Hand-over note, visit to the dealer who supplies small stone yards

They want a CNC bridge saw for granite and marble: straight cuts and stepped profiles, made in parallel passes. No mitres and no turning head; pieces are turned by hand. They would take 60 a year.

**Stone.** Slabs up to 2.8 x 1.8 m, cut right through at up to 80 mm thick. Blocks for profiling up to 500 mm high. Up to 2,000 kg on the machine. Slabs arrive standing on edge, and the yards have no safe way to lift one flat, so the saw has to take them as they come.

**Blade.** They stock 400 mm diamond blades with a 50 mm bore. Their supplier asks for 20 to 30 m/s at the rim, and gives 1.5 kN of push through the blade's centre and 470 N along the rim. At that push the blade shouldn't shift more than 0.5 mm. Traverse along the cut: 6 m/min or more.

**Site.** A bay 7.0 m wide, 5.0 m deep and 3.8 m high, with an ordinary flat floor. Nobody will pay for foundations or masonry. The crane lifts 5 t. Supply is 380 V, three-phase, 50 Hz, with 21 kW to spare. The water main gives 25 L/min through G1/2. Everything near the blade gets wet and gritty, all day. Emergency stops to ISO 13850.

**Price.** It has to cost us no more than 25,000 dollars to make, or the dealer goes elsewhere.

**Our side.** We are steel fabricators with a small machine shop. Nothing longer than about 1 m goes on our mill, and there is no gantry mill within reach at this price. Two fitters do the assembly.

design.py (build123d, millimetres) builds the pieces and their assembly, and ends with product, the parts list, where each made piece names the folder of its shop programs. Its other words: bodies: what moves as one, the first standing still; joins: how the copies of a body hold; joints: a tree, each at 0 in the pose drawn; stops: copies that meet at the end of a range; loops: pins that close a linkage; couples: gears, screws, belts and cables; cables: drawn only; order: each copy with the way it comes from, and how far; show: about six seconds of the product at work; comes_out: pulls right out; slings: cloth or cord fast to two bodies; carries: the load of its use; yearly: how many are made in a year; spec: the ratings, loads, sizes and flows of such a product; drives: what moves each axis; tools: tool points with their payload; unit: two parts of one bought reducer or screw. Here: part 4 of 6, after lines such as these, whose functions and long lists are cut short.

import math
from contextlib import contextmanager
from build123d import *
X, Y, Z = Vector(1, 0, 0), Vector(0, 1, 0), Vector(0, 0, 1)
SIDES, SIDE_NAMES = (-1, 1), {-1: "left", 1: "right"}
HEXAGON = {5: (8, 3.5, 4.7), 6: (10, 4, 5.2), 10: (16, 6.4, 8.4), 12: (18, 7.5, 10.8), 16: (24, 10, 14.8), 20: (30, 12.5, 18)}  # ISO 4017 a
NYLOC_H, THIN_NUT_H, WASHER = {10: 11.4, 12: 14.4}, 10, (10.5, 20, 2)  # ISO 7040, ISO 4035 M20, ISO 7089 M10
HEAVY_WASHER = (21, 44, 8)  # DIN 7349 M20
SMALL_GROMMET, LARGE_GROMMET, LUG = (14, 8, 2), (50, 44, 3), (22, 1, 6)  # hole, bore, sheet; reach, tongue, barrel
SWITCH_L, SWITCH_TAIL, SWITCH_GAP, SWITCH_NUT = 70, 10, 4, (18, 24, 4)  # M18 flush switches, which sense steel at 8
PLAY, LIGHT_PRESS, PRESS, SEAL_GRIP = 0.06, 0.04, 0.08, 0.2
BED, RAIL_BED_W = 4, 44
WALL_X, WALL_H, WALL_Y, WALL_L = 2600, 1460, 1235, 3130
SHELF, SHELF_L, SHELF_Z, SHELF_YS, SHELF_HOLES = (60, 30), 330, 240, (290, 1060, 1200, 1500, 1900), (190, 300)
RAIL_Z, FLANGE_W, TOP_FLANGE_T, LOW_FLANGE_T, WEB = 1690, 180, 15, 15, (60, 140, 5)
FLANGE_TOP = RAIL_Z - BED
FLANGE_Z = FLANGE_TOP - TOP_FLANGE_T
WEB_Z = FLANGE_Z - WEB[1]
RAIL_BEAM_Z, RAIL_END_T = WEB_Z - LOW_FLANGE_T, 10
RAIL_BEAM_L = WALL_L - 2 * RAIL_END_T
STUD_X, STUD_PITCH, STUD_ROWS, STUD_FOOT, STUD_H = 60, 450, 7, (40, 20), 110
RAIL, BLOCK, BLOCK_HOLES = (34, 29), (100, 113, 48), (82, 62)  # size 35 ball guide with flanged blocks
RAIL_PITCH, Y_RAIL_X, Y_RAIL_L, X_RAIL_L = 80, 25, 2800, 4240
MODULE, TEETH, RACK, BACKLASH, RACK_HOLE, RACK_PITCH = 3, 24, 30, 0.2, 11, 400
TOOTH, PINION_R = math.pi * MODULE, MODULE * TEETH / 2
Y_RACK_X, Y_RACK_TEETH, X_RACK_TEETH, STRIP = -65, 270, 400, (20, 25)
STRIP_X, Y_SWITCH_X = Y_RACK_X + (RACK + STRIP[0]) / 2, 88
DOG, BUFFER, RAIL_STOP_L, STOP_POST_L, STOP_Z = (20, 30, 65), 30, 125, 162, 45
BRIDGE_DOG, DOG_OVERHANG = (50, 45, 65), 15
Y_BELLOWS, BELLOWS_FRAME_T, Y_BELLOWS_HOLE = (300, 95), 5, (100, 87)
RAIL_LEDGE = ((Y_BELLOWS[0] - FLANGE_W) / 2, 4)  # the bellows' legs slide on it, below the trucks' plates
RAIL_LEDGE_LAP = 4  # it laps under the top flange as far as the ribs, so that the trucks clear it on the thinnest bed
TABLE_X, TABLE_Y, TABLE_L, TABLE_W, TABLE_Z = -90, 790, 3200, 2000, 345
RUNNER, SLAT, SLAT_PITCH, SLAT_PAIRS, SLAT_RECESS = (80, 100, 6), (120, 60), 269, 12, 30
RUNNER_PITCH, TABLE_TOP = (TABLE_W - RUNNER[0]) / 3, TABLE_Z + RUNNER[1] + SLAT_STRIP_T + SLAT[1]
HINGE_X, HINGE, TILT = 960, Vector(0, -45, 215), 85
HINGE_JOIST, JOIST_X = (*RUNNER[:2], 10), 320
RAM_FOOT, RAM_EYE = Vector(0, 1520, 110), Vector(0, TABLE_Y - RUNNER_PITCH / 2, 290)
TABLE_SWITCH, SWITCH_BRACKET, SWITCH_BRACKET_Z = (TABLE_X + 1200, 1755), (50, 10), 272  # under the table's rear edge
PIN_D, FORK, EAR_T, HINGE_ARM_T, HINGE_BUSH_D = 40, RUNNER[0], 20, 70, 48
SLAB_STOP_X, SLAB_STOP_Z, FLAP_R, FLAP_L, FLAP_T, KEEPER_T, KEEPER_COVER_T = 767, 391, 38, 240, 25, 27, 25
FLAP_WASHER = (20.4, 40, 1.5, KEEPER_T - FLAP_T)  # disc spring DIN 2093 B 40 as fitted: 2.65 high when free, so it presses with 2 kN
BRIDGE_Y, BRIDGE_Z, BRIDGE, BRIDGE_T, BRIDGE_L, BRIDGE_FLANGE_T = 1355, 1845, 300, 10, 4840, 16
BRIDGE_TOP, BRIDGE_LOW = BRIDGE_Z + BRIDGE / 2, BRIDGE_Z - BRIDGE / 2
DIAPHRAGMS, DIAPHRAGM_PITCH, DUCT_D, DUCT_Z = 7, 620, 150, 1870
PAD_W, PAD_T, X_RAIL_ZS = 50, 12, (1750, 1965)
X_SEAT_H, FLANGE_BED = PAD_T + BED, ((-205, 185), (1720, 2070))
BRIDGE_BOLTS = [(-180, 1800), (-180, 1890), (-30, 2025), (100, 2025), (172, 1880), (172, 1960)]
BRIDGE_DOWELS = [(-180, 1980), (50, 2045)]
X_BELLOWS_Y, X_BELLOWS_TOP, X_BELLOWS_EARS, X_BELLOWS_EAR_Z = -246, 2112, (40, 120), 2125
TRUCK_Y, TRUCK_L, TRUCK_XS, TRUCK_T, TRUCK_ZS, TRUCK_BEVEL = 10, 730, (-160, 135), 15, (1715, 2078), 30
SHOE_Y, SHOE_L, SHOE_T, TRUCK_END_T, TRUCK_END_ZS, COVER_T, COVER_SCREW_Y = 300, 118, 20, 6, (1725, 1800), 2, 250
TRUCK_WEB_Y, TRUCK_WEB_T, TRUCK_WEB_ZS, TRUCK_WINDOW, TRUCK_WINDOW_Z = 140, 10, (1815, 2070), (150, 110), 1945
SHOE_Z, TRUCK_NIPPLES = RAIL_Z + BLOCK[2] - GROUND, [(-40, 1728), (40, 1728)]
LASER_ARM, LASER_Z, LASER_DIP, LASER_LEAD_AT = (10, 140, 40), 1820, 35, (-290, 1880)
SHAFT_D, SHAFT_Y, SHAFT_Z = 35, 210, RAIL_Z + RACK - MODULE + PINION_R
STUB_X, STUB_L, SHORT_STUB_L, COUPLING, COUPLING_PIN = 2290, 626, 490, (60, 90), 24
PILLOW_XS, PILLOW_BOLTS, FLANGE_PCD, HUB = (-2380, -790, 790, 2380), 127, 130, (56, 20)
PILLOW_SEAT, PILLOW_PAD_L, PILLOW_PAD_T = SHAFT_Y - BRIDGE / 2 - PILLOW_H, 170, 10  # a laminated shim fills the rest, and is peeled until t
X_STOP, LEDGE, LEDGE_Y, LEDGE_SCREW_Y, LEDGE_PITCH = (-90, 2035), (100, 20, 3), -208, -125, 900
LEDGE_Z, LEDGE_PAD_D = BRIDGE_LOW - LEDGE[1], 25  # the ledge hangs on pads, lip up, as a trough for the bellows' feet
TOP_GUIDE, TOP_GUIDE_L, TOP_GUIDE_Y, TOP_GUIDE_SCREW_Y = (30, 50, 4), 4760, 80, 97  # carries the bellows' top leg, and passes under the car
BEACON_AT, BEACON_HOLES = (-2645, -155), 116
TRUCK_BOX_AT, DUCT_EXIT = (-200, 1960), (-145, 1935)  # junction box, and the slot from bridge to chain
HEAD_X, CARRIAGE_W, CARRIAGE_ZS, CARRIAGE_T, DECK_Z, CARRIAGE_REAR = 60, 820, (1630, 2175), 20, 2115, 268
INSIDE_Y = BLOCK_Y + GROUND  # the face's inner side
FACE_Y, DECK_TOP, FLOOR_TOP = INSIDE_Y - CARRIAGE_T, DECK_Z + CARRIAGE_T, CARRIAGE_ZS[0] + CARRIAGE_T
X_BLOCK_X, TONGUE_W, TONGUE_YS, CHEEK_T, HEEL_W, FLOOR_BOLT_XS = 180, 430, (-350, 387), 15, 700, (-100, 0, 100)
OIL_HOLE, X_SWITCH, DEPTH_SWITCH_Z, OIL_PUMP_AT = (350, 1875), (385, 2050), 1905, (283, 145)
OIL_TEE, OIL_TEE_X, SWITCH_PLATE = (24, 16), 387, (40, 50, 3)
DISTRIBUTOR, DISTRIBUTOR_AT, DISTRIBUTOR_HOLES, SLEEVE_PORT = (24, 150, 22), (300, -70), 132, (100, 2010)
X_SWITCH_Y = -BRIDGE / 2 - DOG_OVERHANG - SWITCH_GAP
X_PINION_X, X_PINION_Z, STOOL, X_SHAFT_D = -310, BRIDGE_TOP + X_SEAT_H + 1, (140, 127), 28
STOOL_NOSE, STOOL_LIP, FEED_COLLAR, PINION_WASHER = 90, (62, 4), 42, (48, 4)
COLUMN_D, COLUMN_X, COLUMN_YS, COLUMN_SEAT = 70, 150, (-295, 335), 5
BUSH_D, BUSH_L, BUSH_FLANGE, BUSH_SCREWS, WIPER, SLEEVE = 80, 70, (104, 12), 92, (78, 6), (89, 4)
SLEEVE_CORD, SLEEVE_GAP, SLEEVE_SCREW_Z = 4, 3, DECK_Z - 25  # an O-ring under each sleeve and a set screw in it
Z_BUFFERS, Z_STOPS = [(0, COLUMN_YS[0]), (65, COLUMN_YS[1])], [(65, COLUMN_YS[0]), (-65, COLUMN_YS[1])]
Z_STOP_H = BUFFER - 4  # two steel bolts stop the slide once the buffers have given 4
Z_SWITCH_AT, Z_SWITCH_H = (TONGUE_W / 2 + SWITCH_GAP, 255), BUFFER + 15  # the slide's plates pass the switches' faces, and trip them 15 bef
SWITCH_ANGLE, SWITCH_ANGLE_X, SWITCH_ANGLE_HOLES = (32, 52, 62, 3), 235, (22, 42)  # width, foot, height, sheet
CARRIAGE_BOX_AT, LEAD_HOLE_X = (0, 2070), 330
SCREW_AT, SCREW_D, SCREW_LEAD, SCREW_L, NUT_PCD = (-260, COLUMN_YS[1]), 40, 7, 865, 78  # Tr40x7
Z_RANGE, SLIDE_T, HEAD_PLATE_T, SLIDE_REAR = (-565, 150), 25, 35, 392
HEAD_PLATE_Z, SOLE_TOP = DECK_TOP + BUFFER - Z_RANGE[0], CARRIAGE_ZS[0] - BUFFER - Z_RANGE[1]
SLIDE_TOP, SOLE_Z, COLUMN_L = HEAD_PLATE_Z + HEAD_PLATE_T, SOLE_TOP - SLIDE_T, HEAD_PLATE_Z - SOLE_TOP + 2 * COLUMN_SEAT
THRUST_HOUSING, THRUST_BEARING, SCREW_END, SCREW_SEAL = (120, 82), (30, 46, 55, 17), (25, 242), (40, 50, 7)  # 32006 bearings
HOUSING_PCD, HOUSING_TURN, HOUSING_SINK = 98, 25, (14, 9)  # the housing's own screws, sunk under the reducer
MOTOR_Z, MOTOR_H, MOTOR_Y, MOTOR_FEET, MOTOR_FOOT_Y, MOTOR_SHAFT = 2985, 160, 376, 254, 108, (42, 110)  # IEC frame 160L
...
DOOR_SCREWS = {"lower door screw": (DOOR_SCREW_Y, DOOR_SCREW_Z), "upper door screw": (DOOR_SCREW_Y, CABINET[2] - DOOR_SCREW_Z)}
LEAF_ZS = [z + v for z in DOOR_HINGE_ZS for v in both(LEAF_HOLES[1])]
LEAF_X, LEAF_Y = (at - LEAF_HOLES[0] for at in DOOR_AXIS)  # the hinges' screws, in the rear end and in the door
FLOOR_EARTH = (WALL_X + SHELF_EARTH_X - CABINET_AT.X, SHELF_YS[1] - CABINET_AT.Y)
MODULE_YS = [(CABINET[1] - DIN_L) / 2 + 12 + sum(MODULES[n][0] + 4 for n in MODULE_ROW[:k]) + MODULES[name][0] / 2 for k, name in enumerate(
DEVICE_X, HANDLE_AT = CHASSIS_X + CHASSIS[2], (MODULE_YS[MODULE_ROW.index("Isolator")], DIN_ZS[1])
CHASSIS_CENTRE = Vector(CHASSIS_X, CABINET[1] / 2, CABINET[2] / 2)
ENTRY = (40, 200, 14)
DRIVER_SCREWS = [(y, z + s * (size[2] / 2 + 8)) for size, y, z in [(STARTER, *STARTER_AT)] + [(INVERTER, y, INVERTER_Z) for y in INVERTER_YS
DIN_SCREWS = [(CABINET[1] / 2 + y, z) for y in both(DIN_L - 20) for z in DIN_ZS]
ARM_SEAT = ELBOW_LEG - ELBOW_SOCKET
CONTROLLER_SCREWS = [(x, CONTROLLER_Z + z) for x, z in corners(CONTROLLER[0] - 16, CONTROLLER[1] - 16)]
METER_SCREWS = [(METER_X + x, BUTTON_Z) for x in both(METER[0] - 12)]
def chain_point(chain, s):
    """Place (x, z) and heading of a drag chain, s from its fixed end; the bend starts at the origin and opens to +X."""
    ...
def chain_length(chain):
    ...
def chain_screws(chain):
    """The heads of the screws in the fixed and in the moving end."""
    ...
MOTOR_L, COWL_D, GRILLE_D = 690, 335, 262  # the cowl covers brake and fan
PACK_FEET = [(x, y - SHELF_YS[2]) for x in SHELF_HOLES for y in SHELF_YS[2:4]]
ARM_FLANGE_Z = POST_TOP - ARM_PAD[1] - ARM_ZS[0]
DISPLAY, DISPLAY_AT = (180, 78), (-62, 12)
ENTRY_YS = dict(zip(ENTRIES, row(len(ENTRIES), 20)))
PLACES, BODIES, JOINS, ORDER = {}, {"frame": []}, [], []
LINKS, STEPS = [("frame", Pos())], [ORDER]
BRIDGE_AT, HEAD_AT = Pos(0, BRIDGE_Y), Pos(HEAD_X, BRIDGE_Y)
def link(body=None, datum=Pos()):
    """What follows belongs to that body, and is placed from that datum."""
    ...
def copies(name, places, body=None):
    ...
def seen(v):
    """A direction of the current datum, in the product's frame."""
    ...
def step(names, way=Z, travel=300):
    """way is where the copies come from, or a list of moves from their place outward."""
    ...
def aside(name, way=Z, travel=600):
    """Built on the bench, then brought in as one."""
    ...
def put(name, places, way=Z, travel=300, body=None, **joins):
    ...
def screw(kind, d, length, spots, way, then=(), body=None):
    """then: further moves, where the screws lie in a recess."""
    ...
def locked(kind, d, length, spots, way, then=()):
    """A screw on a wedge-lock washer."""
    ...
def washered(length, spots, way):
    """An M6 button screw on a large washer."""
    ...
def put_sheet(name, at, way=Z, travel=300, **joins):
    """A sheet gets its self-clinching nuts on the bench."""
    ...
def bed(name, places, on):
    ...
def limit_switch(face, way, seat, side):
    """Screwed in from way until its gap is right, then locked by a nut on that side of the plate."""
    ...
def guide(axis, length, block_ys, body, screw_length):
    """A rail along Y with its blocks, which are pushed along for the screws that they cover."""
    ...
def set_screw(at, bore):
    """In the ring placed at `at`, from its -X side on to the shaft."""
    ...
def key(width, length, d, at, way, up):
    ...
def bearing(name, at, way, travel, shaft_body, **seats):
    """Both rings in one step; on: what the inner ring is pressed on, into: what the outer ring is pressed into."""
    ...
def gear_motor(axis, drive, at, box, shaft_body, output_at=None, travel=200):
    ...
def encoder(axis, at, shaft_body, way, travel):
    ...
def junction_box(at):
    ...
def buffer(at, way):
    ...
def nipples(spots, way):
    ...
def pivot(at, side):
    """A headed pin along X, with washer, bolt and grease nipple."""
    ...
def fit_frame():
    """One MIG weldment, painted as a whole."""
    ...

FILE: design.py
def fit_rail_beam(s):
    with link(datum=Pos(s * WALL_X, WALL_Y) * Rot(Z=90 - 90 * s)):
        washer = HEAVY_WASHER[2]
        put("Nut M20", [Pos(x, y, RAIL_BEAM_Z - washer - HEXAGON[20][2]) for x, y in STUDS], Z, 90)
        put("Heavy washer M20", [Pos(x, y, RAIL_BEAM_Z - washer) for x, y in STUDS], Z, 90)
        with aside(f"{SIDE_NAMES[s]} rail beam", Z, 300):
            low = put("Low flange", Pos(Z=RAIL_BEAM_Z))
            web = put("Rail web", Pos(0, -RAIL_BEAM_L / 2, WEB_Z + WEB[1] / 2), weld=low)
            top = put("Top flange", Pos(Z=FLANGE_Z), weld=web)
            for e in SIDES:
                put("Rail rib", [Pos(e * WEB[0] / 2, y, WEB_Z) * Rot(Z=90 - 90 * e) for y in row(STUD_ROWS - 1, STUD_PITCH)], X * e, 100, weld=low + web + top)
                at = Pos(0, e * RAIL_BEAM_L / 2, RAIL_Z) * Rot(Z=90 + 90 * e)
                head = put("Rail head", at, Z, 50, weld=put("Rail end", at, Y * e, 50, weld=low + top))
                put("Rail stop", aim((0, e * RAIL_BEAM_L / 2, RAIL_Z + STOP_Z), Y * -e), weld=head)
                put("Limit dog", aim((Y_SWITCH_X, e * (Y_REACH + SHOE_Y) - DOG[2] / 2, FLANGE_TOP + DOG[1] / 2), Y, X), weld=top)
            put("Rack strip", Pos(STRIP_X, 0, FLANGE_TOP), weld=top)
            for e in SIDES:  # stitch-welded, so that water drains between the stitches
                put("Rail ledge", Pos(e * ((FLANGE_W + RAIL_LEDGE[0]) / 2 - RAIL_LEDGE_LAP), 0, FLANGE_Z - RAIL_LEDGE[1]), X * e, 50, weld=top)
            bed("Y rail bed", Pos(Y_RAIL_X, 0, FLANGE_TOP) * Rot(Z=90), top)
            bed("Y rack bed", Pos(Y_RACK_X, 0, FLANGE_TOP) * Rot(Z=90), top)
        for e in SIDES:
            for name, z in (("Heavy washer M20", WEB_Z), ("Nut M20", WEB_Z + washer)):
                put(name, [Pos(x, y, z) for x, y in STUDS if x * e > 0], [Z * 45, X * (60 * e)])
        with link(datum=Pos(Y_RAIL_X, 0, RAIL_Z)):
            guide("Y", Y_RAIL_L, [s * (BRIDGE_Y + TRUCK_Y - WALL_Y) + e * SHOE_Y for e in SIDES], "bridge", 35)
        in_mesh = s * math.remainder(BRIDGE_Y + SHAFT_Y - WALL_Y, TOOTH)
        put("Y rack", Pos(Y_RACK_X, in_mesh, RAIL_Z) * Rot(Z=90))
        screw("Cap screw", 8, 45, [(Y_RACK_X - RACK / 2, y, RAIL_Z + RACK_HOLE) for y in rack_holes(Y_RACK_TEETH)], -X)
        for e in SIDES:
            buffer((0, e * (RAIL_BEAM_L / 2 - RAIL_STOP_L), RAIL_Z + STOP_Z), Y * -e)


def fit_table():
    limit_switch((*TABLE_SWITCH, TABLE_Z - SWITCH_GAP), -Z, (*TABLE_SWITCH, SWITCH_BRACKET_Z + SWITCH_BRACKET[1]), Z)
    with link("table"), aside("table", Z, 1500):
        with link(datum=Pos(TABLE_X, TABLE_Y, TABLE_Z + RUNNER[1] / 2)):
            front = put("Table edge", Pos(0, -1.5 * RUNNER_PITCH))
            sides = [put("Table side", Pos(s * (TABLE_L - RUNNER[0]) / 2) * Rot(Z=90 * s), X * s, weld=front)[0] for s in SIDES]
            rear = put("Table edge", Pos(0, 1.5 * RUNNER_PITCH) * Rot(Z=180), Y, weld=sides)
            runners = front + put("Table runner", [Pos(RUNNER[0] - TABLE_L / 2, y) for y in both(RUNNER_PITCH)], weld=sides) + rear
            joists = {(x, k): put(name, Pos(x, (k - 1.5) * RUNNER_PITCH + RUNNER[0] / 2), weld=runners[k:k + 2])
                      for name, apart in (("Hinge joist", HINGE_X), ("Table joist", JOIST_X)) for x in (-apart, apart) for k in range(3)}
            for y, runner in zip(row(len(runners), RUNNER_PITCH), runners):  # stitch-welded
                put("Slat strip", Pos(0, y, RUNNER[1] / 2), weld=[runner])
        arms, covers = {}, {}
        for s in SIDES:
            arms[s] = put("Hinge arm", Pos(HINGE + X * (TABLE_X + s * HINGE_X)), -Z, weld=joists[s * HINGE_X, 0])
            put("Lift lug", [Pos(RAM_EYE + X * (TABLE_X + s * HINGE_X + x)) for x in both(FORK + EAR_T)], -Z, weld=runners[1:2] + joists[s * HINGE_X, 0] + joists[s * HINGE_X, 1])
            with link(datum=Pos(slab_stop_at(s))):
                keeper = put("Stop keeper", Rot(Z=90 - 90 * s), -Y, 50, weld=front)
                covers[s] = put("Keeper cover", Pos(0, -(KEEPER_T + KEEPER_COVER_T) / 2) * Rot(Z=90 - 90 * s), -Y, 50, weld=keeper)
        for s in SIDES:
            for e in SIDES:
                put("Hinge bush", aim(HINGE + X * (TABLE_X + s * HINGE_X + e * HINGE_ARM_T / 2), X * e), X * e, 40, press=arms[s])
            with link(datum=Pos(slab_stop_at(s))):
                put("Slab stop", Pos(0, (FLAP_T - KEEPER_T) / 2) * Rot(Z=90 - 90 * s), Z, 100, f"{SIDE_NAMES[s]} slab stop")
                put("Flap washer", aim((0, (FLAP_T + FLAP_WASHER[3]) / 2, 0), -Y), Z, 100)
                put("Grooved pin", aim((0, KEEPER_T / 2, 0), -Y), -Y, 50, press=covers[s])
    for s in SIDES:
        pivot(HINGE + X * (TABLE_X + s * HINGE_X), s)
    for s in SIDES:
        shift, way = X * (TABLE_X + s * HINGE_X), RAM_EYE - RAM_FOOT
        at = aim(RAM_FOOT + shift, X.cross(way), X)
        step(copies("Ram barrel", at, f"{SIDE_NAMES[s]} barrel") + copies("Ram rod", at, f"{SIDE_NAMES[s]} rod"), -Z, 400)
        pivot(RAM_FOOT + shift, s)
        with link("table"):
            pivot(RAM_EYE + shift, s)
    with link("table", Pos(TABLE_X, TABLE_Y)):
        put("Slat", [Pos(x, 0, TABLE_TOP - SLAT[1]) * Rot(Z=90) for x in SLAT_XS])
        screw("Button screw", 6, 45, [(x, y, TABLE_TOP - SLAT_RECESS) for x in SLAT_XS for y in both(3 * RUNNER_PITCH)], Z)


def slab_stop_at(s):
    return Vector(TABLE_X + s * SLAB_STOP_X, TABLE_Y - (TABLE_W + KEEPER_T) / 2, SLAB_STOP_Z)


def chain_ends(chain, at):
    """The screws of a chain's fixed and moving end."""
    spots = [(at * Pos(spot)).position for spot in chain_screws(chain)]
    return spots[:2], spots[2:]


Y_CHAIN_PLACE, X_CHAIN_PLACE = Pos(Y_CHAIN_AT) * Rot(Z=90), BRIDGE_AT * Pos(X_CHAIN_AT)
Y_ENCODER = aim((WALL_X + TRUCK_INSIDE[0], SHAFT_Y, SHAFT_Z), X, Y) * Rot(Z=ENCODER_TURN)
TRUCK_BOX = aim((WALL_X + TRUCK_INSIDE[1], TRUCK_BOX_AT[0], TRUCK_BOX_AT[1]), -X, Y)


LASER_PLACE = aim((WALL_X + TRUCK_XS[0] - LASER_ARM[0], BLADE_Y, LASER_Z), -X, Z)


def fit_truck(s):
    def across(x):
        return s * (WALL_X + x)
    outward = Rot(Z=90 - 90 * s)
    with aside(f"{SIDE_NAMES[s]} truck", X * s, 200):
        plates = put("Inner truck plate", Pos(across(TRUCK_XS[0] + TRUCK_T / 2), TRUCK_Y, TRUCK_ZS[0]))
        shoes = put("Truck shoe", [Pos(across(0), TRUCK_Y + y, SHOE_Z) * outward for y in both(2 * SHOE_Y)], X * s, weld=plates)
        webs = put("Truck web", [Pos(across(0), y) * outward for y in both(2 * TRUCK_WEB_Y)], X * s, weld=plates)
        outer = put("Outer truck plate", Pos(across(TRUCK_XS[1] - TRUCK_T / 2), TRUCK_Y, TRUCK_ZS[0]), X * s, weld=shoes + webs)
        for e, shoe in zip(SIDES, shoes):
            put("Truck end", Pos(across(0), TRUCK_Y + e * (TRUCK_L - TRUCK_END_T) / 2, RAIL_Z) * outward, Y * e, 50, weld=plates + outer + [shoe])
        if s > 0:
            a, b = chain_ends(Y_CHAIN, BRIDGE_AT.inverse() * Y_CHAIN_PLACE)[1]
            put("Truck shelf", Pos((a + b) / 2 - Z * CHAIN_WALL) * Rot(Z=90), X, weld=outer)
            put("Laser arm", Pos(LASER_PLACE.position), -X, 50, weld=plates)
            junction_box(TRUCK_BOX)
        nipples([(across(TRUCK_XS[1]), y, z) for y, z in TRUCK_NIPPLES], X * s)
    return plates


def fit_girder():
    side, half = (BRIDGE - BRIDGE_T) / 2, BRIDGE_L / 2
    floor = put("Bridge floor", Pos(Z=BRIDGE_LOW))
    front = put("Bridge front", Pos(0, -side, BRIDGE_LOW), -Y, weld=floor)
    webs = put("Diaphragm", [Pos(x, 0, BRIDGE_Z) for x in row(DIAPHRAGMS, DIAPHRAGM_PITCH)], weld=floor + front)
    back = put("Bridge back", Pos(0, side, BRIDGE_LOW), Y, weld=floor + webs)
    top = put("Bridge top", Pos(Z=BRIDGE_TOP - BRIDGE_T), weld=front + back)
    flanges = {}
    for s in SIDES:
        flanges[s] = put("Bridge flange", Pos(s * (half + BRIDGE_FLANGE_T / 2), 0, BRIDGE_Z), X * s, weld=floor + front + back + top)
        put("Stop post", aim((s * half, *X_STOP), X * -s), weld=flanges[s])
        put("Bridge dog", Pos(s * (X_REACH + X_SWITCH[0]), (BRIDGE_DOG[1] - BRIDGE) / 2 - DOG_OVERHANG, BRIDGE_TOP), weld=top)
    rail_pads = put("Rail pad", [aim((0, -BRIDGE / 2, z), -Y, X) for z in X_RAIL_ZS], -Y, weld=front)
    rack_pad = put("Rack pad", Pos(X_RACK_X, X_RACK_Y + RACK_HOLE, BRIDGE_TOP), weld=top)
    put("Ledge pad", [aim((x, LEDGE_SCREW_Y, BRIDGE_LOW), -Z) for x in LEDGE_XS], -Z, 50, weld=floor)
    put("Pillow pad", [aim((x, BRIDGE / 2, SHAFT_Z), Y, Z) for x in PILLOW_XS], Y, weld=back)
    put_sheet("Bridge tray", Pos(X_CHAIN_AT - Z * (X_CHAIN["h"] / 2 + TRAY_T)), Y, weld=back)
    for z, pad in zip(X_RAIL_ZS, rail_pads):
        bed("X rail bed", aim((0, -BRIDGE / 2 - PAD_T, z), -Y, X), [pad])
    bed("X rack bed", Pos(X_RACK_X, X_RACK_Y + RACK_HOLE, BRIDGE_TOP + PAD_T), rack_pad)
    return flanges


def fit_bridge():
    """The trucks are bedded to the girder on a setting jig, bolted, and then reamed for their dowels.
    The whole is lowered on to the blocks, and the rail beams slide in their slots to its gauge before their nuts are tightened."""
    half = BRIDGE_L / 2
    with aside("bridge", Z, 700):
        flanges = fit_girder()
        for s in SIDES:
            plates = fit_truck(s)
            bed("Flange bed", Pos(s * (half + BRIDGE_FLANGE_T + BED / 2)), flanges[s])
            screw("Cap screw", 12, 35, [(s * half, y, z) for y, z in BRIDGE_BOLTS], X * -s)
            put("Dowel 10x35", [aim((s * half, y, z), X * s) for y, z in BRIDGE_DOWELS], X * -s, 40, press=plates)
    for s in SIDES:
        screw("Cap screw", 10, 35, [(s * (WALL_X + Y_RAIL_X + x), TRUCK_Y + e * SHOE_Y + y, SHOE_Z + SHOE_T) for e in SIDES for x, y in corners(*BLOCK_HOLES)], Z)
        buffer((s * (half - STOP_POST_L), *X_STOP), X * -s)
    with link(datum=LASER_PLACE):
        put("Line laser", Pos(), Z, 50)
        screw("Button screw", 4, 12, [(0, y, 4) for y in both(SENSOR_HOLES)], Z)
    put("Bellows ledge", Pos(0, LEDGE_Y, LEDGE_Z), -Z, 100)
    washered(16, [(x, LEDGE_SCREW_Y, LEDGE_Z) for x in LEDGE_XS], -Z)
    put("Bellows guide", Pos(0, TOP_GUIDE_Y, BRIDGE_TOP), Z, 200)
    washered(12, [(x, TOP_GUIDE_SCREW_Y, BRIDGE_TOP + TOP_GUIDE[2]) for x in LEDGE_XS], Z)
    for z in X_RAIL_ZS:
        with link(datum=aim((0, -BRIDGE / 2 - X_SEAT_H, z), -Y, Z)):
            guide("X", X_RAIL_L, [e * X_BLOCK_X - HEAD_X for e in SIDES], "carriage", 30)
    put("X rack", aim((X_RACK_X, X_RACK_Y, BRIDGE_TOP + X_SEAT_H + RACK / 2), Y, X))
    screw("Cap screw", 8, 45, [(X_RACK_X + x, X_RACK_Y + RACK_HOLE, BRIDGE_TOP + X_SEAT_H + RACK) for x in rack_holes(X_RACK_TEETH)], Z)


def fit_y_drive():
    def on_shaft(x, way=X, up=-Z):
        return aim((x, SHAFT_Y, SHAFT_Z), way, up)

    def pillow_block(x, way, travel):
        step(copies("Pillow block", on_shaft(x)) + copies("Insert ring", on_shaft(x), "cross shaft"), way, travel)

    def cross_pins(x, sleeve):
        put("Spring pin", Pos(x, SHAFT_Y, SHAFT_Z - COUPLING[0] / 2), Z, 70, "cross shaft", press=sleeve)
    sleeves = {}
    put("Pillow shim", [aim((x, BRIDGE / 2 + PILLOW_PAD_T, SHAFT_Z), Y, Z) for x in PILLOW_XS], Y, 100)
    with aside("cross shaft", Y, 300):
        put("Cross shaft", Pos(0, SHAFT_Y, SHAFT_Z), body="cross shaft")
        for s in SIDES:
            pillow_block(s * PILLOW_XS[2], X * s, 1600)
            sleeves[s] = put("Coupling", on_shaft(s * STUB_X), X * s, 100, "cross shaft")
            cross_pins(s * (STUB_X - COUPLING_PIN), sleeves[s])
    for s in SIDES:
        pillow_block(s * PILLOW_XS[3], Y, 200)
    locked("Cap screw", 12, 35, [(x, BRIDGE / 2 + PILLOW_SEAT + 20, SHAFT_Z + z) for x in PILLOW_XS for z in both(PILLOW_BOLTS)], Y)
    encoder("Y", Y_ENCODER, "cross shaft", Z, 400)
    for s in SIDES:
        with link("cross shaft"):
            hub = WALL_X + Y_RACK_X + (RACK + HUB[1]) / 2
            put("Pinion", on_shaft(s * (WALL_X + Y_RACK_X - RACK / 2), X * s), Z, 400)
            with aside(f"{SIDE_NAMES[s]} stub", X * s, 700):
                put("Short stub shaft" if s > 0 else "Stub shaft", on_shaft(s * STUB_X, -Z, X * s))
                for x, length in STUB_KEYS[:1 if s > 0 else 2]:
                    key(10, length, SHAFT_D, (s * (STUB_X + x), SHAFT_Y, SHAFT_Z), X, -Z)
            cross_pins(s * (STUB_X + COUPLING_PIN), sleeves[s])
            screw("Set screw", 8, 10, [(s * hub, SHAFT_Y, SHAFT_Z + SHAFT_D / 2 + 10)], Z)
        wall = s * (WALL_X + TRUCK_XS[1])
        bolts, out = [Vector(wall - s * TRUCK_T, SHAFT_Y + u, SHAFT_Z + v) for u, v in bolt_circle(FLANGE_PCD)], [-Y * 150, Z * 500]
        if s < 0:
            gear_motor("Y", Y_DRIVE, on_shaft(wall, -X, Z), Z, "cross shaft", Rot(Z=180), 250)
            screw("Cap screw", 10, 30, bolts, X, out)
        else:
            housing = copies("Flange bearing", on_shaft(wall + 16))
            step(housing + copies("Flange bearing ring", on_shaft(wall + 16), "cross shaft"), X, 220)
            put("Washer M10", [aim(spot + X * (TRUCK_T + 16), X) for spot in bolts], X, 40)
            screw("Cap screw", 10, 50, [spot + X * (TRUCK_T + 16 + WASHER[2]) for spot in bolts], X)
            put("Nyloc nut M10", [aim(spot, -X) for spot in bolts], [-X * 20, *out])
    with link("cross shaft"):
        for x in (*PILLOW_XS, wall + 16):
            set_screw(on_shaft(x + 22), SHAFT_D)
        set_screw(Y_ENCODER * Pos(Z=34), SHAFT_D)
    put("Bearing cover", on_shaft(wall + 16), X, 40, press=housing)
    for y in both(2 * SHOE_Y):
        spot = (WALL_X + Y_SWITCH_X, TRUCK_Y + y)
        limit_switch((*spot, FLANGE_TOP + DOG[1] + SWITCH_GAP), Z, (*spot, SHOE_Z + SHOE_T), Z)


def column_bushes(plate, z, way):
    for x, y in COLUMNS:
        bush = put("Column bush", aim((x, y, z), way), way, BUSH_L, press=plate)
        put("Wiper", aim(Vector(x, y, z) + way * (BUSH_FLANGE[1] - WIPER[1]), way), way, 10, press=bush)
    screw("Cap screw", 5, 20, [Vector(x + u, y, z) + way * BUSH_FLANGE[1] for x, y in COLUMNS for u in both(BUSH_SCREWS)], way)


def z_end_stops(z, way):
    """Buffers, steel stops and the switch, on the deck or under the floor."""
    for x, y in Z_BUFFERS:
        buffer((x, y, z), way)
    put("Nut M16", [aim((x, y, z), way) for x, y in Z_STOPS], way, 20)
    screw("Hex bolt", 16, 35, [Vector(x, y, z) + way * (Z_STOP_H - HEXAGON[16][1]) for x, y in Z_STOPS], way)
    t, axis = SWITCH_ANGLE[3], Z * Z_SWITCH_H
    with link(datum=aim((SWITCH_ANGLE_X, Z_SWITCH_AT[1], z), way, X)):
        put("Switch angle", Pos(), Z, 50)
        screw("Button screw", 6, 12, [(x, 0, t) for x in SWITCH_ANGLE_HOLES], Z)
        put("Switch nut", aim(axis + X * t, X), X, 50)
        limit_switch(axis + X * (Z_SWITCH_AT[0] - SWITCH_ANGLE_X), X, axis, -X)


CARRIAGE_BOX = aim((CARRIAGE_BOX_AT[0], CARRIAGE_REAR, CARRIAGE_BOX_AT[1]), -Y, X)
X_REDUCER = aim((X_PINION_X, 0, DECK_TOP + STOOL[1]), Z, -X)


def fit_x_drive():
    with aside("stool", Z, 200), link(datum=Pos(X_PINION_X, 0, X_PINION_Z)):
        stool = put("Feed stool", Pos(Z=DECK_TOP - X_PINION_Z))
        with aside("feed shaft", Z, 300):
            shaft = put("Feed shaft", Pos(), body="feed shaft")
            bearing("Bearing 3207", Pos(Z=PINION_L), -Z, 100, "feed shaft", on=shaft, into=stool)
            with link("feed shaft"):
                for z, d, width, length in X_SHAFT_KEYS:
                    key(width, length, d, (0, 0, z), Z, X)
    gear_motor("X", X_DRIVE, X_REDUCER, Y, "feed shaft", Rot(Z=180))
    screw("Cap screw", 8, 160, [(X_PINION_X + x, y, DECK_Z) for x, y in bolt_circle(X_DRIVE["pcd"])], -Z)
    top = X_REDUCER * Pos(Z=X_DRIVE["body"][3])
    encoder("X", top, "feed shaft", Z, 80)
    with link("feed shaft"):
        set_screw(top * Pos(Z=34), X_SHAFT_D)
        with link(datum=Pos(X_PINION_X, 0, X_PINION_Z)):
            put("Pinion", Pos(), -Z, 60)
            put("Pinion washer", Pos(Z=-PINION_WASHER[1]), -Z, 20)
            screw("Button screw", 8, 20, [(0, 0, -PINION_WASHER[1])], -Z)
            screw("Set screw", 8, 10, [(-SHAFT_D / 2 - 10, 0, RACK + HUB[1] / 2)], -X)

def fit_carriage():
    with aside("carriage", Z, 800):
        deck = put("Carriage deck", Pos(Z=DECK_Z))
        face = put("Carriage face", Pos(0, INSIDE_Y, CARRIAGE_ZS[0]), -Z, 100, weld=deck)
        back = put("Carriage back", Pos(0, CARRIAGE_REAR, FLOOR_TOP), -Z, 100, weld=deck)
        for s in SIDES:
            put("Carriage cheek", Pos(s * (CARRIAGE_W - CHEEK_T) / 2, 0, DECK_Z), X * s, 50, weld=deck + face + back)
        a, b = chain_ends(X_CHAIN, HEAD_AT.inverse() * X_CHAIN_PLACE)[1]
        post = put("Chain post", Pos(a.X, X_CHAIN_AT.Y, DECK_TOP), weld=deck)
        put("Carriage shelf", Pos((a + b) / 2 - Z * CHAIN_WALL), weld=post)
        column_bushes(deck, DECK_TOP, Z)
        z_end_stops(DECK_TOP, Z)
        fit_x_drive()
        for s in SIDES:
            x, z = s * X_SWITCH[0], X_SWITCH[1]
            put("Switch plate", aim((x, FACE_Y, z), -Y, X), -Y, 20)
            limit_switch((x, X_SWITCH_Y, z), -Y, (x, FACE_Y - SWITCH_PLATE[2], z), -Y)
        put("Oil tee", [aim((x, FACE_Y, z), -Y, X) for x, z in OIL_TEES], -Y, 20)
        junction_box(CARRIAGE_BOX)
    # The blocks wait on their rails beside the carriage while it is lowered, and then slide into its seats from both ends.
    STEPS[-1][-1]["aside"] = {f"X block-{k}": seen(X * math.copysign(CARRIAGE_W / 2, at.position.X - HEAD_X)) for k, at in enumerate(PLACES["X block"], 1)}
    screw("Cap screw", 10, 35, [(x + u, FACE_Y, z + v) for x, z in X_BLOCKS for v, u in corners(*BLOCK_HOLES)], -Y)
    # The depth switch reaches in under the upper rail, so it goes in now, tail first.
    put("Limit switch", aim((ROD_AT[0], DEPTH_SWITCH_Y, DEPTH_SWITCH_Z), Y), -Y, SWITCH_L + 5)
    put("Switch nut", aim((ROD_AT[0], FACE_Y, DEPTH_SWITCH_Z), -Y), -Y, 50)
    for k, (x, y) in enumerate(COLUMNS):
        with link(datum=Pos(x, y) * Rot(Z=180 * (x > 0))):
            with aside(f"sleeve {k + 1}", -Z, 550):
                put("Column sleeve", Pos(Z=FLOOR_TOP + SLEEVE_GAP))
                put("Oil fitting", aim((SLEEVE[0] / 2, 0, SLEEVE_PORT[1]), X), X, 10)
            set_screw(Pos(Z=SLEEVE_SCREW_Z), BUSH_D + LIGHT_PRESS)
    with aside("carriage floor", -Z, 200):
        floor = put("Carriage floor", Pos(Z=CARRIAGE_ZS[0]))
        column_bushes(floor, CARRIAGE_ZS[0], -Z)
        z_end_stops(CARRIAGE_ZS[0], -Z)
        put("Sleeve seal", [Pos(x, y, FLOOR_TOP + SLEEVE_GAP / 2) for x, y in COLUMNS], Z, 50)
    # Deck and floor are bored to one programme. The columns line the floor up; only then is it screwed tight, and its pilot holes drilled on and reamed for the dowels.
    put("Column", [Pos(x, y, SOLE_TOP - COLUMN_SEAT) for x, y in COLUMNS], Z, 1000, "slide")
    screw("Cap screw", 10, 40, [(x, y, CARRIAGE_ZS[0]) for x, y in FLOOR_BOLTS], -Z)
    put("Dowel 10x40", [Pos(x, y, CARRIAGE_ZS[0]) for x, y in FLOOR_DOWELS], -Z, 50, press=floor)
    with aside("lead nut", Z, 850):
        put("Lead nut", Pos(*SCREW_AT, DECK_TOP))
        put("Screw tube", Pos(*SCREW_AT, DECK_TOP), -Z, 20)
    screw("Cap screw", 8, 30, [(SCREW_AT[0] + x, SCREW_AT[1] + y, DECK_TOP + 16) for x, y in NUT_BOLTS], Z)
    put("Oil distributor", Pos(*DISTRIBUTOR_AT, DECK_TOP))
    screw("Cap screw", 5, 12, [(DISTRIBUTOR_AT[0], DISTRIBUTOR_AT[1] + y, DECK_TOP + 4) for y in both(DISTRIBUTOR_HOLES)], Z)
    put("Oil pump", Pos(*OIL_PUMP_AT, DECK_TOP))
    screw("Cap screw", 6, 16, [(OIL_PUMP_AT[0], OIL_PUMP_AT[1] + s * 78, DECK_TOP + 6) for s in SIDES], Z)


def fit_slide():
    for name, z, face, way, length in (("Sole plate", SOLE_Z, SOLE_Z, -Z, 50), ("Head plate", HEAD_PLATE_Z, SLIDE_TOP, Z, 60)):
        plate = put(name, Pos(Z=z), way, 100)
        locked("Hex bolt", 20, length, [(x, y, face) for x, y in COLUMNS], way)
    with link(datum=Pos(*SCREW_AT, SLIDE_TOP)):
        put("Screw seal", Pos(Z=-HEAD_PLATE_T), -Z, 20, press=plate)
        lead = put("Lead screw", Pos(), Z, 900, "lead screw")
        for k in range(2):
            bearing("Bearing 32006", Pos(Z=k * THRUST_BEARING[3]), Z, 260, "lead screw", on=lead)
        with link("lead screw"):
            put("Locknut KMK6", Pos(Z=2 * THRUST_BEARING[3]), Z, 220)
            key(8, 80, SCREW_END[0], (0, 0, THRUST_HOUSING[1] + Z_DRIVE["reach"]), Z, Y)
        put("Thrust housing", Pos(), Z, 260)
        screw("Cap screw", 8, 90, [(x, y, THRUST_HOUSING[1] - HOUSING_SINK[1]) for x, y in HOUSING_BOLTS], Z)
        drive = aim((0, 0, THRUST_HOUSING[1]), Z, Y)
        gear_motor("Z", Z_DRIVE, drive, Z, "lead screw")
        screw("Cap screw", 8, 130, [(x, y, -HEAD_PLATE_T) for x, y in bolt_circle(Z_DRIVE["pcd"])], -Z)
        encoder("Z", drive * Pos(Z=Z_DRIVE["body"][3]), "lead screw", Z, 80)
        with link("lead screw"):
            set_screw(drive * Pos(Z=Z_DRIVE["body"][3] + 34), SCREW_END[0])
    seat = MOTOR_Z - MOTOR_H
    put("Jack stud", [Pos(x, y, HEAD_PLATE_Z - THIN_NUT_H - 2 + JACK_L) for x, y in JACKS], Z, 50)
    put("Thin nut M20", [Pos(x, y, HEAD_PLATE_Z - THIN_NUT_H) for x, y in JACKS], -Z, 20)
    put("Thin nut M20", [Pos(x, y, seat - MOTOR_PLATE_T - THIN_NUT_H) for x, y in JACKS], Z, 120)
    with aside("main motor", Z, 400):
        at = aim((0, MOTOR_Y, MOTOR_Z), Y, X)
        step(copies("Main motor", at) + copies("Motor grille", at * Pos(Z=2 - MOTOR_L)) + copies("Motor shaft", at, "motor shaft"))
        put("Motor plate", Pos(Z=seat - MOTOR_PLATE_T), -Z, 50)
        for s in SIDES:
            put("Nyloc nut M12", [Pos(x, y, seat + 20) for x, y in MOTOR_BOLTS if x * s > 0], X * s, 100)
        screw("Hex bolt", 12, 60, [(x, y, seat - MOTOR_PLATE_T) for x, y in MOTOR_BOLTS], -Z)
    put("Nut M20", [Pos(x, y, seat) for x, y in JACKS], Z, 55)


def fit_spindle():
    def on_axis(y, way=Y, x=Z):
        return aim((0, y, 0), way, x)
    width = SPINDLE_BEARING[3]
    with link(datum=Pos(Z=SPINDLE_Z)):
        with aside("spindle", -Z, 400):
            ends = {s: on_axis(s * PEDESTAL_Y, Y * s, X * -s) for s in SIDES}
            tube = put("Spindle tube", on_axis(-TUBE_L / 2))
            pedestals = {s: put("Pedestal", ends[s], Y * s, 50, glue=tube) for s in SIDES}  # with retaining compound
            with aside("spindle shaft", -Y, 900):
                shaft = put("Spindle", Pos(), body="spindle")
                for k in (1, 2):
                    bearing("Bearing 7012", on_axis(SHOULDER_YS[0] - k * width), -Y, 200, "spindle", on=shaft)
                put("Locknut KMK12", on_axis(LOCKNUT_YS[0], -Y), -Y, 150, "spindle")
            # The rear bearing floats: its outer ring slides in the pedestal as the shaft warms.
            bearing("Bearing 6012", on_axis(SHOULDER_YS[1]), Y, 200, "spindle", on=shaft)
            put("Locknut KMK12", on_axis(LOCKNUT_YS[1]), Y, 160, "spindle")
            for s in SIDES:
                with link(datum=ends[s] * Pos(Z=CAP_GAP * (s < 0))), aside("front cap" if s < 0 else "rear cap", Z, 150):
                    put("Shaft seal", Pos(Z=CAP[1] - SEAL[2]), Z, 30, press=put("Bearing cap", Pos()))
                    nipples([CAP_NIPPLE], -X)
                    if s < 0:
                        put("Cap seal", Pos(Z=-CAP_CORD / 2), -Z, 30)
            screw("Cap screw", 8, 40, [(x, PEDESTAL_Y + CAP[1], z) for x, z in bolt_circle(CAP_PCD)], Y)
            with aside("hood", -Y, 250):
                back = put_sheet("Hood back", Pos(0, HOOD_Y))
                put_sheet("Hood rim", Pos(0, HOOD_FRONT_Y + HOOD_DEPTH / 2), -Y, 50, weld=back)
                put("Hood stud", [aim((x, HOOD_Y - HOOD_BACK_T, z), -Y) for x, z in HOOD_STUDS], -Y, 120, weld=back)
            screw("Cap screw", 8, 40, [(x, HOOD_Y - HOOD_BACK_T, z) for x, z in bolt_circle(CAP_PCD)], -Y)
        out = {s: [Y * (-150 * s), X * 500] for s in SIDES}
        for s in SIDES:
            locked("Hex bolt", 16, 55, [(x, y, SOLE_TOP - SPINDLE_Z) for x, y in PEDESTAL_BOLTS if y * s > 0], Z, out[s])
        with aside("guard plate", Y, 200):
            plate = put_sheet("Guard plate", Pos(0, SLIDE_REAR))
            put("Guard stud", [aim((0, SLIDE_REAR + GUARD_T, z - SPINDLE_Z), Y) for z in GUARD_STUD_ZS], Y, 50, weld=plate)
            a, b = [Vector(x - 10, SLIDE_REAR, z - SPINDLE_Z) for x, z in GUARD_WING[2:]]
            put("Wing rim", aim((a + b) / 2, -Y, b - a), -Y, 50, weld=plate)
            put("Large grommet", aim((WING_HOLE[0], SLIDE_REAR, WING_HOLE[1] - SPINDLE_Z), -Y), -Y, 10, press=plate)
        screw("Button screw", 6, 16, [(s * GUARD_SCREW_X, SLIDE_REAR + GUARD_T, z + SLIDE_T / 2 - SPINDLE_Z) for s in SIDES for z in (SOLE_Z, HEAD_PLATE_Z)], Y)
        with link("spindle"):
            for y, key_width, length in SPINDLE_KEYS:
                key(key_width, length, BLADE_BORE, (0, y, 0), Y, Z)
            put("Inner flange", on_axis(BLADE_Y + BLADE_CORE / 2), -Y, 150)
            put("Blade", on_axis(BLADE_Y), -Y, 150)
            put("Outer flange", on_axis(BLADE_Y - BLADE_CORE / 2, -Y), -Y, 150)
            put("Blade nut", on_axis(BLADE_Y - BLADE_CORE / 2 - BLADE_FLANGE[1], -Y), -Y, 100)
        # The blade is clocked true to the X travel in the play of the four bolts. These are then tightened, and the sole plate's pilot holes drilled on and reamed for the dowels.
        for s, (x, y) in zip(SIDES, PEDESTAL_DOWELS):
            put("Dowel 10x40", aim((x, y, SOLE_TOP - SPINDLE_Z), -Z), [Z * 70, *out[s]], press=pedestals[s])
        for body, name, z, keyway in (("spindle", "Spindle pulley", 0, Z), ("motor shaft", "Motor pulley", GUARD_L, X)):
            with link(body, Pos(Z=z)):
                put(name, on_axis(PULLEY_Y, Y, keyway), Y, 150)
                put("Pulley washer", on_axis(PULLEY_Y + PULLEY_W), Y, 20)
                locked("Hex bolt", 16, 35, [(0, PULLEY_Y + PULLEY_W + 6, 0)], Y)
        STEPS[-1].append({"put": copies("V-belt", [Pos(0, PULLEY_Y + y) for y in GROOVE_ZS]), "in_place": "wound"})
        with aside("belt guard", Y, 200):
            rear = SLIDE_REAR + GUARD_T + GUARD_DEPTH
            back = put("Guard back", Pos(0, rear))
            band = put("Guard band", Pos(0, rear - GUARD_DEPTH / 2), -Y, 50, weld=back)
            put("Guard band", Pos(0, rear - GUARD_DEPTH / 2, BAND_L) * Rot(Y=180), -Y, 150, weld=back + band)
        screw("Button screw", 6, 12, [(0, rear + COVER_T, z - SPINDLE_Z) for z in GUARD_STUD_ZS], Y)


WING_BOX = aim((WING_BOX_AT[0], SLIDE_REAR, WING_BOX_AT[1]), -Y, X)
HOOD_MID_Y = HOOD_FRONT_Y + HOOD_DEPTH / 2


def fit_head_covers():
    junction_box(WING_BOX)
    put_sheet("Slide cover", Pos(Z=SOLE_Z), [Z * 220, -Y * 200])
    for s in SIDES:
        screw("Button screw", 6, 12, [(s * COVER_W / 2, y, z + SLIDE_T / 2) for y in COVER_SCREW_YS for z in (SOLE_Z, HEAD_PLATE_Z)], X * s)
    put("Name plate", Pos(0, COVER_YS[2], NAME_PLATE_Z), -Y, 50)
    screw("Button screw", 4, 8, [(x, COVER_YS[2] - NAME_PLATE[2], NAME_PLATE_Z + z) for x, z in corners(*NAME_PLATE_HOLES)], -Y)
    with link(datum=Pos(*ROD_AT)):
        for z, face, way in ((SOLE_Z - ROD_ARM_T, SOLE_Z - ROD_ARM_T, -Z), (SLIDE_TOP, SLIDE_TOP + ROD_ARM_T, Z)):
            put("Rod arm", Pos(Z=z), X, 150)
            screw("Cap screw", 8, 40, [(x - ROD_AT[0], 0, face) for x in ROD_ARM_XS], way)
        put("Depth dog", [Pos(Z=z) for z in ROD_DOG_ZS], -Y, 150)
        put("Depth rod", Pos(Z=SOLE_Z - ROD_ARM_T), Z, 1500)
        put("Knob", [aim((ROD_D / 2, 0, z), X) for z in ROD_DOG_ZS], X, 20)
        screw("Set screw", 8, 10, [(ROD_D / 2 + 10, 0, z) for z in (SOLE_Z - ROD_ARM_T / 2, SLIDE_TOP + ROD_ARM_T / 2)], X)
    with link(datum=Pos(Z=SPINDLE_Z)):
        with link(datum=aim((FIBRE_AT[0], HOOD_Y, FIBRE_AT[1]), Y, X)):
            put("Fibre sensor", Pos(), Z, 120)
            screw("Button screw", 4, 10, [(0, v, 4) for v in both(SENSOR_HOLES)], Z)
        outside = HOOD_FRONT_Y - HOOD_T
        with aside("hood front", -Y, 100):
            front = put_sheet("Hood front", Pos(0, HOOD_FRONT_Y))
            put("Hood ring", Pos(0, outside), -Y, 50, weld=front)
            put("Hood boss", aim((0, outside - BOSS_H, 0), Y), -Y, 50, weld=front)
            ribs = [Vector(u, 0, v) for u, v in (polar(1, HOOD_RIB_ANGLE), polar(1, 180 - HOOD_RIB_ANGLE))]
            put("Hood rib", [aim((0, outside, 0), Y.cross(way), way) for way in ribs], -Y, 60, weld=front)
        screw("Button screw", 6, 12, [(x, outside, z) for x, z in HOOD_STUDS], -Y)
        for at in (aim((FRONT_SKIRT_X, outside, SKIRT_Z), -Y, X), aim((HOOD[0][0], HOOD_MID_Y, SKIRT_Z), -X, -Y)):
            with link(datum=at):
                put("Skirt", Pos(), Z, 50)
                put("Skirt strip", Pos(Z=SKIRT_T), Z, 50)
                screw("Button screw", 5, 10, [(x, 0, SKIRT_T + HOOD_T) for x in both(SKIRT_HOLES)], Z)
        put("Hood valve", Pos(TEE[0], HOOD_MID_Y, TEE[1]), X, 100)
        screw("Button screw", 5, 10, [(HOOD[-1][0] + 4, HOOD_MID_Y + y, z) for y, z in zip(both(SKIRT_HOLES), VALVE_ZS)], X)
        u, v = polar(1, 180 + NOZZLE_DROOP)
        for s in SIDES:
            put("Nozzle", aim((TEE[0], HOOD_MID_Y + s * 25, TEE[1]), Vector(u, 0, v).cross(Y * s), (u, 0, v)), Y * s, 20)


def fit_way_covers():
    ends = [WALL_Y + e * RAIL_BEAM_L / 2 for e in SIDES]
    for s in SIDES:
        put("Rail bellows front", Pos(s * WALL_X, ends[0], RAIL_Z) * Rot(Z=90), Z, 500, "bridge")
        put("Rail bellows rear", Pos(s * WALL_X, ends[1], RAIL_Z) * Rot(Z=-90), Z, 500, "bridge")
        for e, end in zip(SIDES, ends):
            spots = [Vector(s * WALL_X + x, 0, RAIL_Z + Y_BELLOWS_HOLE[1]) for x in both(2 * Y_BELLOWS_HOLE[0])]
            for body, face, way, t, length in (("frame", end, Y * e, RAIL_END_T, 20), ("bridge", BRIDGE_Y + TRUCK_Y + e * TRUCK_L / 2, Y * -e, TRUCK_END_T, 16)):
                put("Nut M5", [aim(p + Y * face - way * BELLOWS_FRAME_T, -way, X) for p in spots], Z, 50, body)
                screw("Button screw", 5, length, [p + Y * face + way * t for p in spots], way, body=body)
    with link("bridge", BRIDGE_AT):
        for s, name in zip(SIDES, ("Bridge bellows left", "Bridge bellows right")):
            put(name, Pos(-BRIDGE_L / 2 if s < 0 else HEAD_X + CARRIAGE_W / 2, 0, BRIDGE_Z), [Z * 18, -Y * 60, Z * 500])
            screw("Cap screw", 5, 12, [(s * (BRIDGE_L / 2 - BELLOWS_FRAME_T), y, X_BELLOWS_EAR_Z) for y in X_BELLOWS_EARS], X * -s)
            screw("Cap screw", 5, 12, [(HEAD_X + s * (CARRIAGE_W / 2 + BELLOWS_FRAME_T), y, X_BELLOWS_EAR_Z) for y in X_BELLOWS_EARS], X * s, body="carriage")
        for s in SIDES:
            with link(datum=Pos(s * (WALL_X + sum(TRUCK_XS) / 2), TRUCK_Y, TRUCK_ZS[0])):
                if s < 0:
                    with aside("left cover", Z, 400):
                        put("Small grommet", aim(BEACON_SEAT, -Z), -Z, 10, press=put_sheet("Left cover", Pos()))
                else:
                    put("Right cover", Pos(), Z, 400)
                screw("Button screw", 6, 12, [(x, y, TRUCK_ZS[1] - TRUCK_ZS[0] + COVER_T) for x, y in corners(TRUCK_XS[1] - TRUCK_XS[0] - TRUCK_T, 2 * COVER_SCREW_Y)], Z)
        with link(datum=Pos(*BEACON_AT, TRUCK_ZS[1] + COVER_T)):
            put("Beacon", Pos(), Z, 50)
            screw("Cap screw", 4, 10, [(x, 0, 6) for x in both(BEACON_HOLES)], Z)
    for name, chain, at, bodies, owner, way, out in (
            ("Cable drag chain Y", Y_CHAIN, Y_CHAIN_PLACE, ("frame", "bridge"), "frame", [Z * 110, X * 300], Y),
            ("Cable drag chain X", X_CHAIN, X_CHAIN_PLACE, ("bridge", "carriage"), "carriage", [Z * 30, Y * 110, Z * 10, -X * 100, Y * 600], Y)):
        put(name, at, way, body=owner)
        for spots, body in zip(chain_ends(chain, at), bodies):
            screw("Cap screw", 5, 12, spots, Z, [Z * 60, out * 300], body)


def panel_button(name, at, t):
    with link(datum=at):
        put(name, Pos(), Z, 170)
        put("Button nut", Pos(Z=-t - 5), -Z, 170)


# Where the earth lugs lie, on masked metal; x points along the lead
LUGS = {"floor": aim((*FLOOR_EARTH, CABINET_T), Z, -Y), "chassis": aim((DEVICE_X, *CHASSIS_EARTH), X, Y), "door": aim((DOOR_X, *DOOR_EARTH), -X, Y)}


def earth_stud(at, sheet):
    with link(datum=at):
        put("Clinch stud M6x12", Pos(Z=-CABINET_T), -Z, 20, press=sheet)
        put("Earth lug", Pos(), Z, 20)
        put("Nut M6", Pos(Z=LUG[1]), Z, 20)

def fit_cabinet():
    (depth, length, h), t = CABINET, CABINET_T
    with aside("cabinet", X, 400):
        shell = put_sheet("Cabinet shell", Pos())
        front = put_sheet("Cabinet front", aim((0, t, 0), -Y, X), -Y, 50, weld=shell)
        put_sheet("Cabinet rear", aim((0, length, 0), -Y, X), Y, 50, weld=shell)
        put("Chassis stud", [aim(CHASSIS_CENTRE + Vector(t - CHASSIS_X, y, z), X) for y, z in corners(*CHASSIS_HOLES)], X, weld=shell)
    screw("Cap screw", 8, 16, [(x, y, t) for x, y in CABINET_FEET], Z)
    put("Earth lug", LUGS["floor"], Z, 20)
    screw("Cap screw", 6, 16, [(*FLOOR_EARTH, t + LUG[1])], Z)
    with aside("chassis", X, 300):
        earth_stud(LUGS["chassis"], put_sheet("Chassis plate", Pos(CHASSIS_CENTRE)))
    screw("Button screw", 6, 12, [CHASSIS_CENTRE + Vector(CHASSIS[2], y, z) for y, z in corners(*CHASSIS_HOLES)], X)
    put("Inverter", [Pos(DEVICE_X, y, INVERTER_Z) for y in INVERTER_YS], X)
    put("Soft starter", Pos(DEVICE_X, *STARTER_AT), X)
    screw("Cap screw", 4, 10, [(DEVICE_X + 4, y, z) for y, z in DRIVER_SCREWS], X)
    rails = put("DIN rail", [Pos(DEVICE_X, length / 2, z) for z in DIN_ZS], X)
    screw("Button screw", 4, 8, [(DEVICE_X + 1, y, z) for y, z in DIN_SCREWS], X)
    put("Terminal strip", Pos(DEVICE_X, length / 2, DIN_ZS[0]), X, snap=rails[:1])
    for name, y in zip(MODULE_ROW, MODULE_YS):
        put(name, Pos(DEVICE_X, y, DIN_ZS[1]), X, snap=rails[1:])
    for name, (x, z), y, way in (("Filter fan", FAN_AT, 0, -Y), ("Outlet filter", OUTLET_AT, length, Y)):
        with link(datum=aim((x, y, z), way, X)):
            put(name, Pos(), Z, 60)
            screw("Button screw", 4, 16, [(u, v, 12) for u, v in corners(FAN_HOLES, FAN_HOLES)], Z)
    for d, spot, way in ((40, (GLAND_AT[0], 0, GLAND_AT[1]), -Y), (32, (*MAINS_AT, 0), -Z)):
        put(f"Gland M{d}", aim(spot, way), way, 30)
        put(f"Gland nut M{d}", aim(spot, way) * Pos(Z=-t - 6), [way * -40, X * 300])
    put("Blanking plug", [aim((x, 0, z), -Y) for x, z in SPARE_HOLES], -Y, 10, press=front)
    put("Entry frame", Pos(*ENTRY_AT, h), Z, 50)
    screw("Cap screw", 5, 20, [(ENTRY_AT[0], ENTRY_AT[1] + y, h + ENTRY[2]) for y in both(ENTRY[1] - 16)], Z)
    with link("door"), aside("door", X, 200):
        door = put_sheet("Cabinet door", Pos(DOOR_X, length / 2, h / 2))
        put("Door gasket", Pos(DOOR_X, length / 2, h / 2), -X, 50, glue=door)
        put("Door spacer", [aim((depth, y, z), X) for y, z in DOOR_SCREWS.values()], -X, 20, glue=door)
        earth_stud(LUGS["door"], door)
        for name, at in (("Stop button", DOOR_STOP_AT), ("Reset button", DOOR_RESET_AT), ("Isolator handle", HANDLE_AT)):
            panel_button(name, aim((DOOR_X + t, *at), X), t)
    for z in DOOR_HINGE_ZS:
        step(copies("Fixed leaf", Pos(*DOOR_AXIS, z)) + copies("Door leaf", Pos(*DOOR_AXIS, z), "door"), Y, 55)
    screw("Button screw", 5, 12, [(LEAF_X, length + LEAF[2], z) for z in LEAF_ZS], Y)
    screw("Button screw", 5, 12, [(DOOR_X + t + LEAF[2], LEAF_Y, z) for z in LEAF_ZS], X, body="door")
    for body, (y, z) in DOOR_SCREWS.items():
        screw("Button screw", 5, 10, [(DOOR_X + t, y, z)], X, body=body)


def fit_supplies():
    with link(datum=Pos(WALL_X, SHELF_YS[2], SHELF_Z)):
        put("Power pack", Pos(), X, 600)
        screw("Cap screw", 8, 16, [(x, y, 6) for x, y in PACK_FEET], Z)
    with link(datum=Pos(WALL_X, SHELF_YS[4], SHELF_Z)):
        put("Water valve", Pos(), Z, 100)
        screw("Cap screw", 8, 16, [(x, 0, 6) for x in SHELF_HOLES], Z)


ARM_PLACE = Pos(*ARM_AT) * Rot(Z=180 + ARM_SWING)
PENDANT_AT = (ARM_PLACE * Pos(ARM_REACH[1], 0, PENDANT_TOP - PENDANT[2] / 2)).position - Y * (PENDANT[1] / 2)


def fit_pendant():
    def socket_screw(at, mouth):
        with link(datum=at):
            put("Arm screw", aim(Vector(mouth) - Vector(mouth).normalized() * SOCKET_SCREW - Y * (ARM_TUBE[1] / 2 + 7), -Y), -Y, 12)
    (near, far), (low, high), mouths = ARM_REACH, ARM_ZS, [(ELBOW_LEG, 0, 0), (0, 0, ELBOW_LEG)]
    elbows = [Pos(near, 0, low) * Rot(Z=180), Pos(near, 0, high) * Rot(X=180), Pos(far, 0, high) * Rot(Y=180)]
    coupler = Pos(far, 0, PENDANT_TOP)
    with link("arm", ARM_PLACE):
        step(copies("Arm base", Pos(Z=low), "frame") + copies("Arm swivel", Pos(Z=low)), -Z, 100)
        screw("Cap screw", 8, 20, [(x, y, low + ARM_FLANGE_Z - 10) for x, y in corners(ARM_BOLTS, ARM_BOLTS)], -Z, body="frame")
        for name, at, way, elbow in (("Short arm tube", aim((ARM_SEAT, 0, low), X, Z), X, elbows[0]), ("Upright arm tube", Pos(near, 0, low + ARM_SEAT), Z, elbows[1]),
                                     ("Long arm tube", aim((near + ARM_SEAT, 0, high), X, Z), X, elbows[2])):
            put(name, at, way, 60)
            put("Arm elbow", elbow, way, 60)
        put("Drop arm tube", coupler * Pos(Z=COUPLER_H - ELBOW_SOCKET), -Z, 60)
        case = copies("Arm coupler", coupler)
    w, depth, h = PENDANT
    with link("pendant", Pos(PENDANT_AT)):
        case += copies("Pendant frame", Pos()) + copies("Pendant handle", [Pos(s * w / 2, 30) * Rot(Z=90 - 90 * s) for s in SIDES])
        case += copies("Pendant corner", [Pos(x, depth / 2, z) * Rot(Y=turn) for (x, z), turn in zip(corners(w - 2 * PENDANT_CORNER, h - 2 * PENDANT_CORNER), (180, 270, 90, 0))])
        step(case, -Z, 60)
        with aside("panel", -Y, 150):
            put("Pendant panel", Pos(0, PANEL_RECESS))
            with link(datum=aim((0, PANEL_RECESS - PANEL[2], 0), -Y, X)):
                with link(datum=Pos(0, CONTROLLER_Z)):
                    step(copies("Controller", Pos()) + copies("Display", Pos(*DISPLAY_AT, 7)) + copies("Keypad", Pos(102, 12, 10)) + copies("Function keys", Pos(-62, -56, 10))
                         + copies("Run keys", Pos(102, -56, 10)), Z, 80)
                put("Ammeter", Pos(METER_X, BUTTON_Z), Z, 60)
                screw("Cap screw", 4, 10, [(x, z, -PANEL[2]) for x, z in CONTROLLER_SCREWS + METER_SCREWS], -Z)
                for name, x in zip(("Selector switch", "Start button", "Stop button"), BUTTON_XS):
                    panel_button(name, Pos(x, BUTTON_Z), PANEL[2])
        screw("Button screw", 4, 12, [(x, PANEL_RECESS - PANEL[2], z) for x, z in corners(*PANEL_HOLES)], -Y)
    with link("arm", ARM_PLACE):
        for at, mouth in [(Pos(Z=low), mouths[0]), (coupler, (0, 0, COUPLER_H))] + [(elbow, mouth) for elbow in elbows for mouth in mouths]:
            socket_screw(at, mouth)


fit_frame()
for side in SIDES:
    fit_rail_beam(side)
fit_table()
with link("bridge", BRIDGE_AT):
    fit_bridge()
    fit_y_drive()
with link("carriage", HEAD_AT):
    fit_carriage()
with link("slide", HEAD_AT):
    fit_slide()
    fit_spindle()
    fit_head_covers()
fit_way_covers()
with link(datum=Pos(CABINET_AT)):
    fit_cabinet()
fit_supplies()
fit_pendant()


# ---------------------------------------------------------------- cables and hoses

# The ties and clips that hold them along their way are not drawn
# From carriage to slide, the hose and three cables stand in free bows, tied only on the deck or the chain's shelf and at their entry on the slide.
# Each bow is 100 or more longer than its way at the top of the stroke, and folds as the slide sinks; its corners are listed with the nearer link
CABLES = []
DATUMS = {"frame": Pos(), "bridge": BRIDGE_AT, "carriage": HEAD_AT, "slide": HEAD_AT, "door": Pos(CABINET_AT), "arm": ARM_PLACE, "pendant": Pos(PENDANT_AT)}
# Places side by side: across the Y chain and the bridge's duct, along the slot in the bridge's back, across the X chain
LANES = {"signals": (-45, -45, -33), "Y motor": (-28,), "X motor": (-12, -20, -21), "Z motor": (4, 5, -8), "main motor": (23, 35, 9), "water": (44, 70, 28)}
DUCT_LANE_Z, LEAD_D, HOSE_D = Y_CHAIN_AT.Z + 2 * Y_CHAIN["r"], 4, 16
CORE_D, POLES = 6, row(3, 15)  # single cores of 10 mm2, one for each phase


def on(body, *corners, datum=None):
    """Corners of a cable's way that are fast to a body; a fourth number is the bend's radius."""
    return [(body, ((datum or DATUMS[body]) * Pos(*tuple(c)[:3])).position, (*c, 0)[3]) for c in corners]


def in_cabinet(*corners):
    return on("frame", *corners, datum=Pos(CABINET_AT))


def cable(d, way, finish="black rubber"):
    """Straight from corner to corner, with bends of 3.3 diameters."""
    headings = [(b[1] - a[1]).normalized() for a, b in zip(way, way[1:])]
    through = [[way[0][0], way[0][1], headings[0]]]
    for (body, point, radius), before, after in zip(way[1:], headings, headings[1:] + headings[-1:]):
        setback = (radius or 3.3 * d) * math.tan(math.radians(before.get_angle(after)) / 2)
        for spot, heading in ((point - before * setback, before), (point + after * setback, after)):
            if (spot - through[-1][1]).length > 1:
                through.append([body, spot, heading])
    CABLES.append({"d": d, "finish": finish, "through": through})


def through_chain(chain, at, lane, fixed, moving):
    sweep = math.radians(180 - chain["rise"])
    reach = chain["r"] * math.tan(sweep / 4)
    x, z, heading = chain_point(chain, chain["low"] + sweep * chain["r"])
    u, v = polar(reach, heading)
    end_x, end_z, heading = chain_point(chain, chain_length(chain))
    return on(fixed, (-reach, lane, 0, chain["r"]), datum=at) + on(moving, (x - u, lane, z - v, chain["r"]), (end_x, lane, end_z), datum=at)


def to_roof(name, z):
    return in_cabinet((ENTRY_AT[0], ENTRY_AT[1] + ENTRY_YS[name], z))


def to_bridge(name, y):
    """Up the wall at y, through the Y chain, and into the right truck."""
    lane = LANES[name][0]
    return (on("frame", (CABINET_AT.X + ENTRY_AT[0], y, 1200), (Y_CHAIN_AT.X + lane, y, 1400), (Y_CHAIN_AT.X + lane, y, Y_CHAIN_AT.Z))
            + through_chain(Y_CHAIN, Y_CHAIN_PLACE, -lane, "frame", "bridge") + on("bridge", (Y_CHAIN_AT.X + lane, lane, DUCT_LANE_Z)))


def from_roof(name, z):
    return to_roof(name, z) + to_bridge(name, CABINET_AT.Y + ENTRY_AT[1] + ENTRY_YS[name])


def to_carriage(name, x):
    """Along the bridge, out of its back, through the X chain, and on to x."""
    duct, slot, lane = LANES[name]
    (exit_x, z), y = DUCT_EXIT, X_CHAIN_AT.Y + lane
    chain = through_chain(X_CHAIN, X_CHAIN_PLACE, lane, "bridge", "carriage")
    return (on("bridge", (-15, duct, DUCT_LANE_Z), (exit_x + slot, duct, z), (exit_x + slot, y, z), (X_TRAY_XS[1] + 25, y, X_CHAIN_AT.Z))
            + chain + on("carriage", (x, y, chain[-1][1].Z)))


def module_front(k, z=0):
    return DEVICE_X + MODULES[MODULE_ROW[k]][2], MODULE_YS[k], DIN_ZS[1] + z
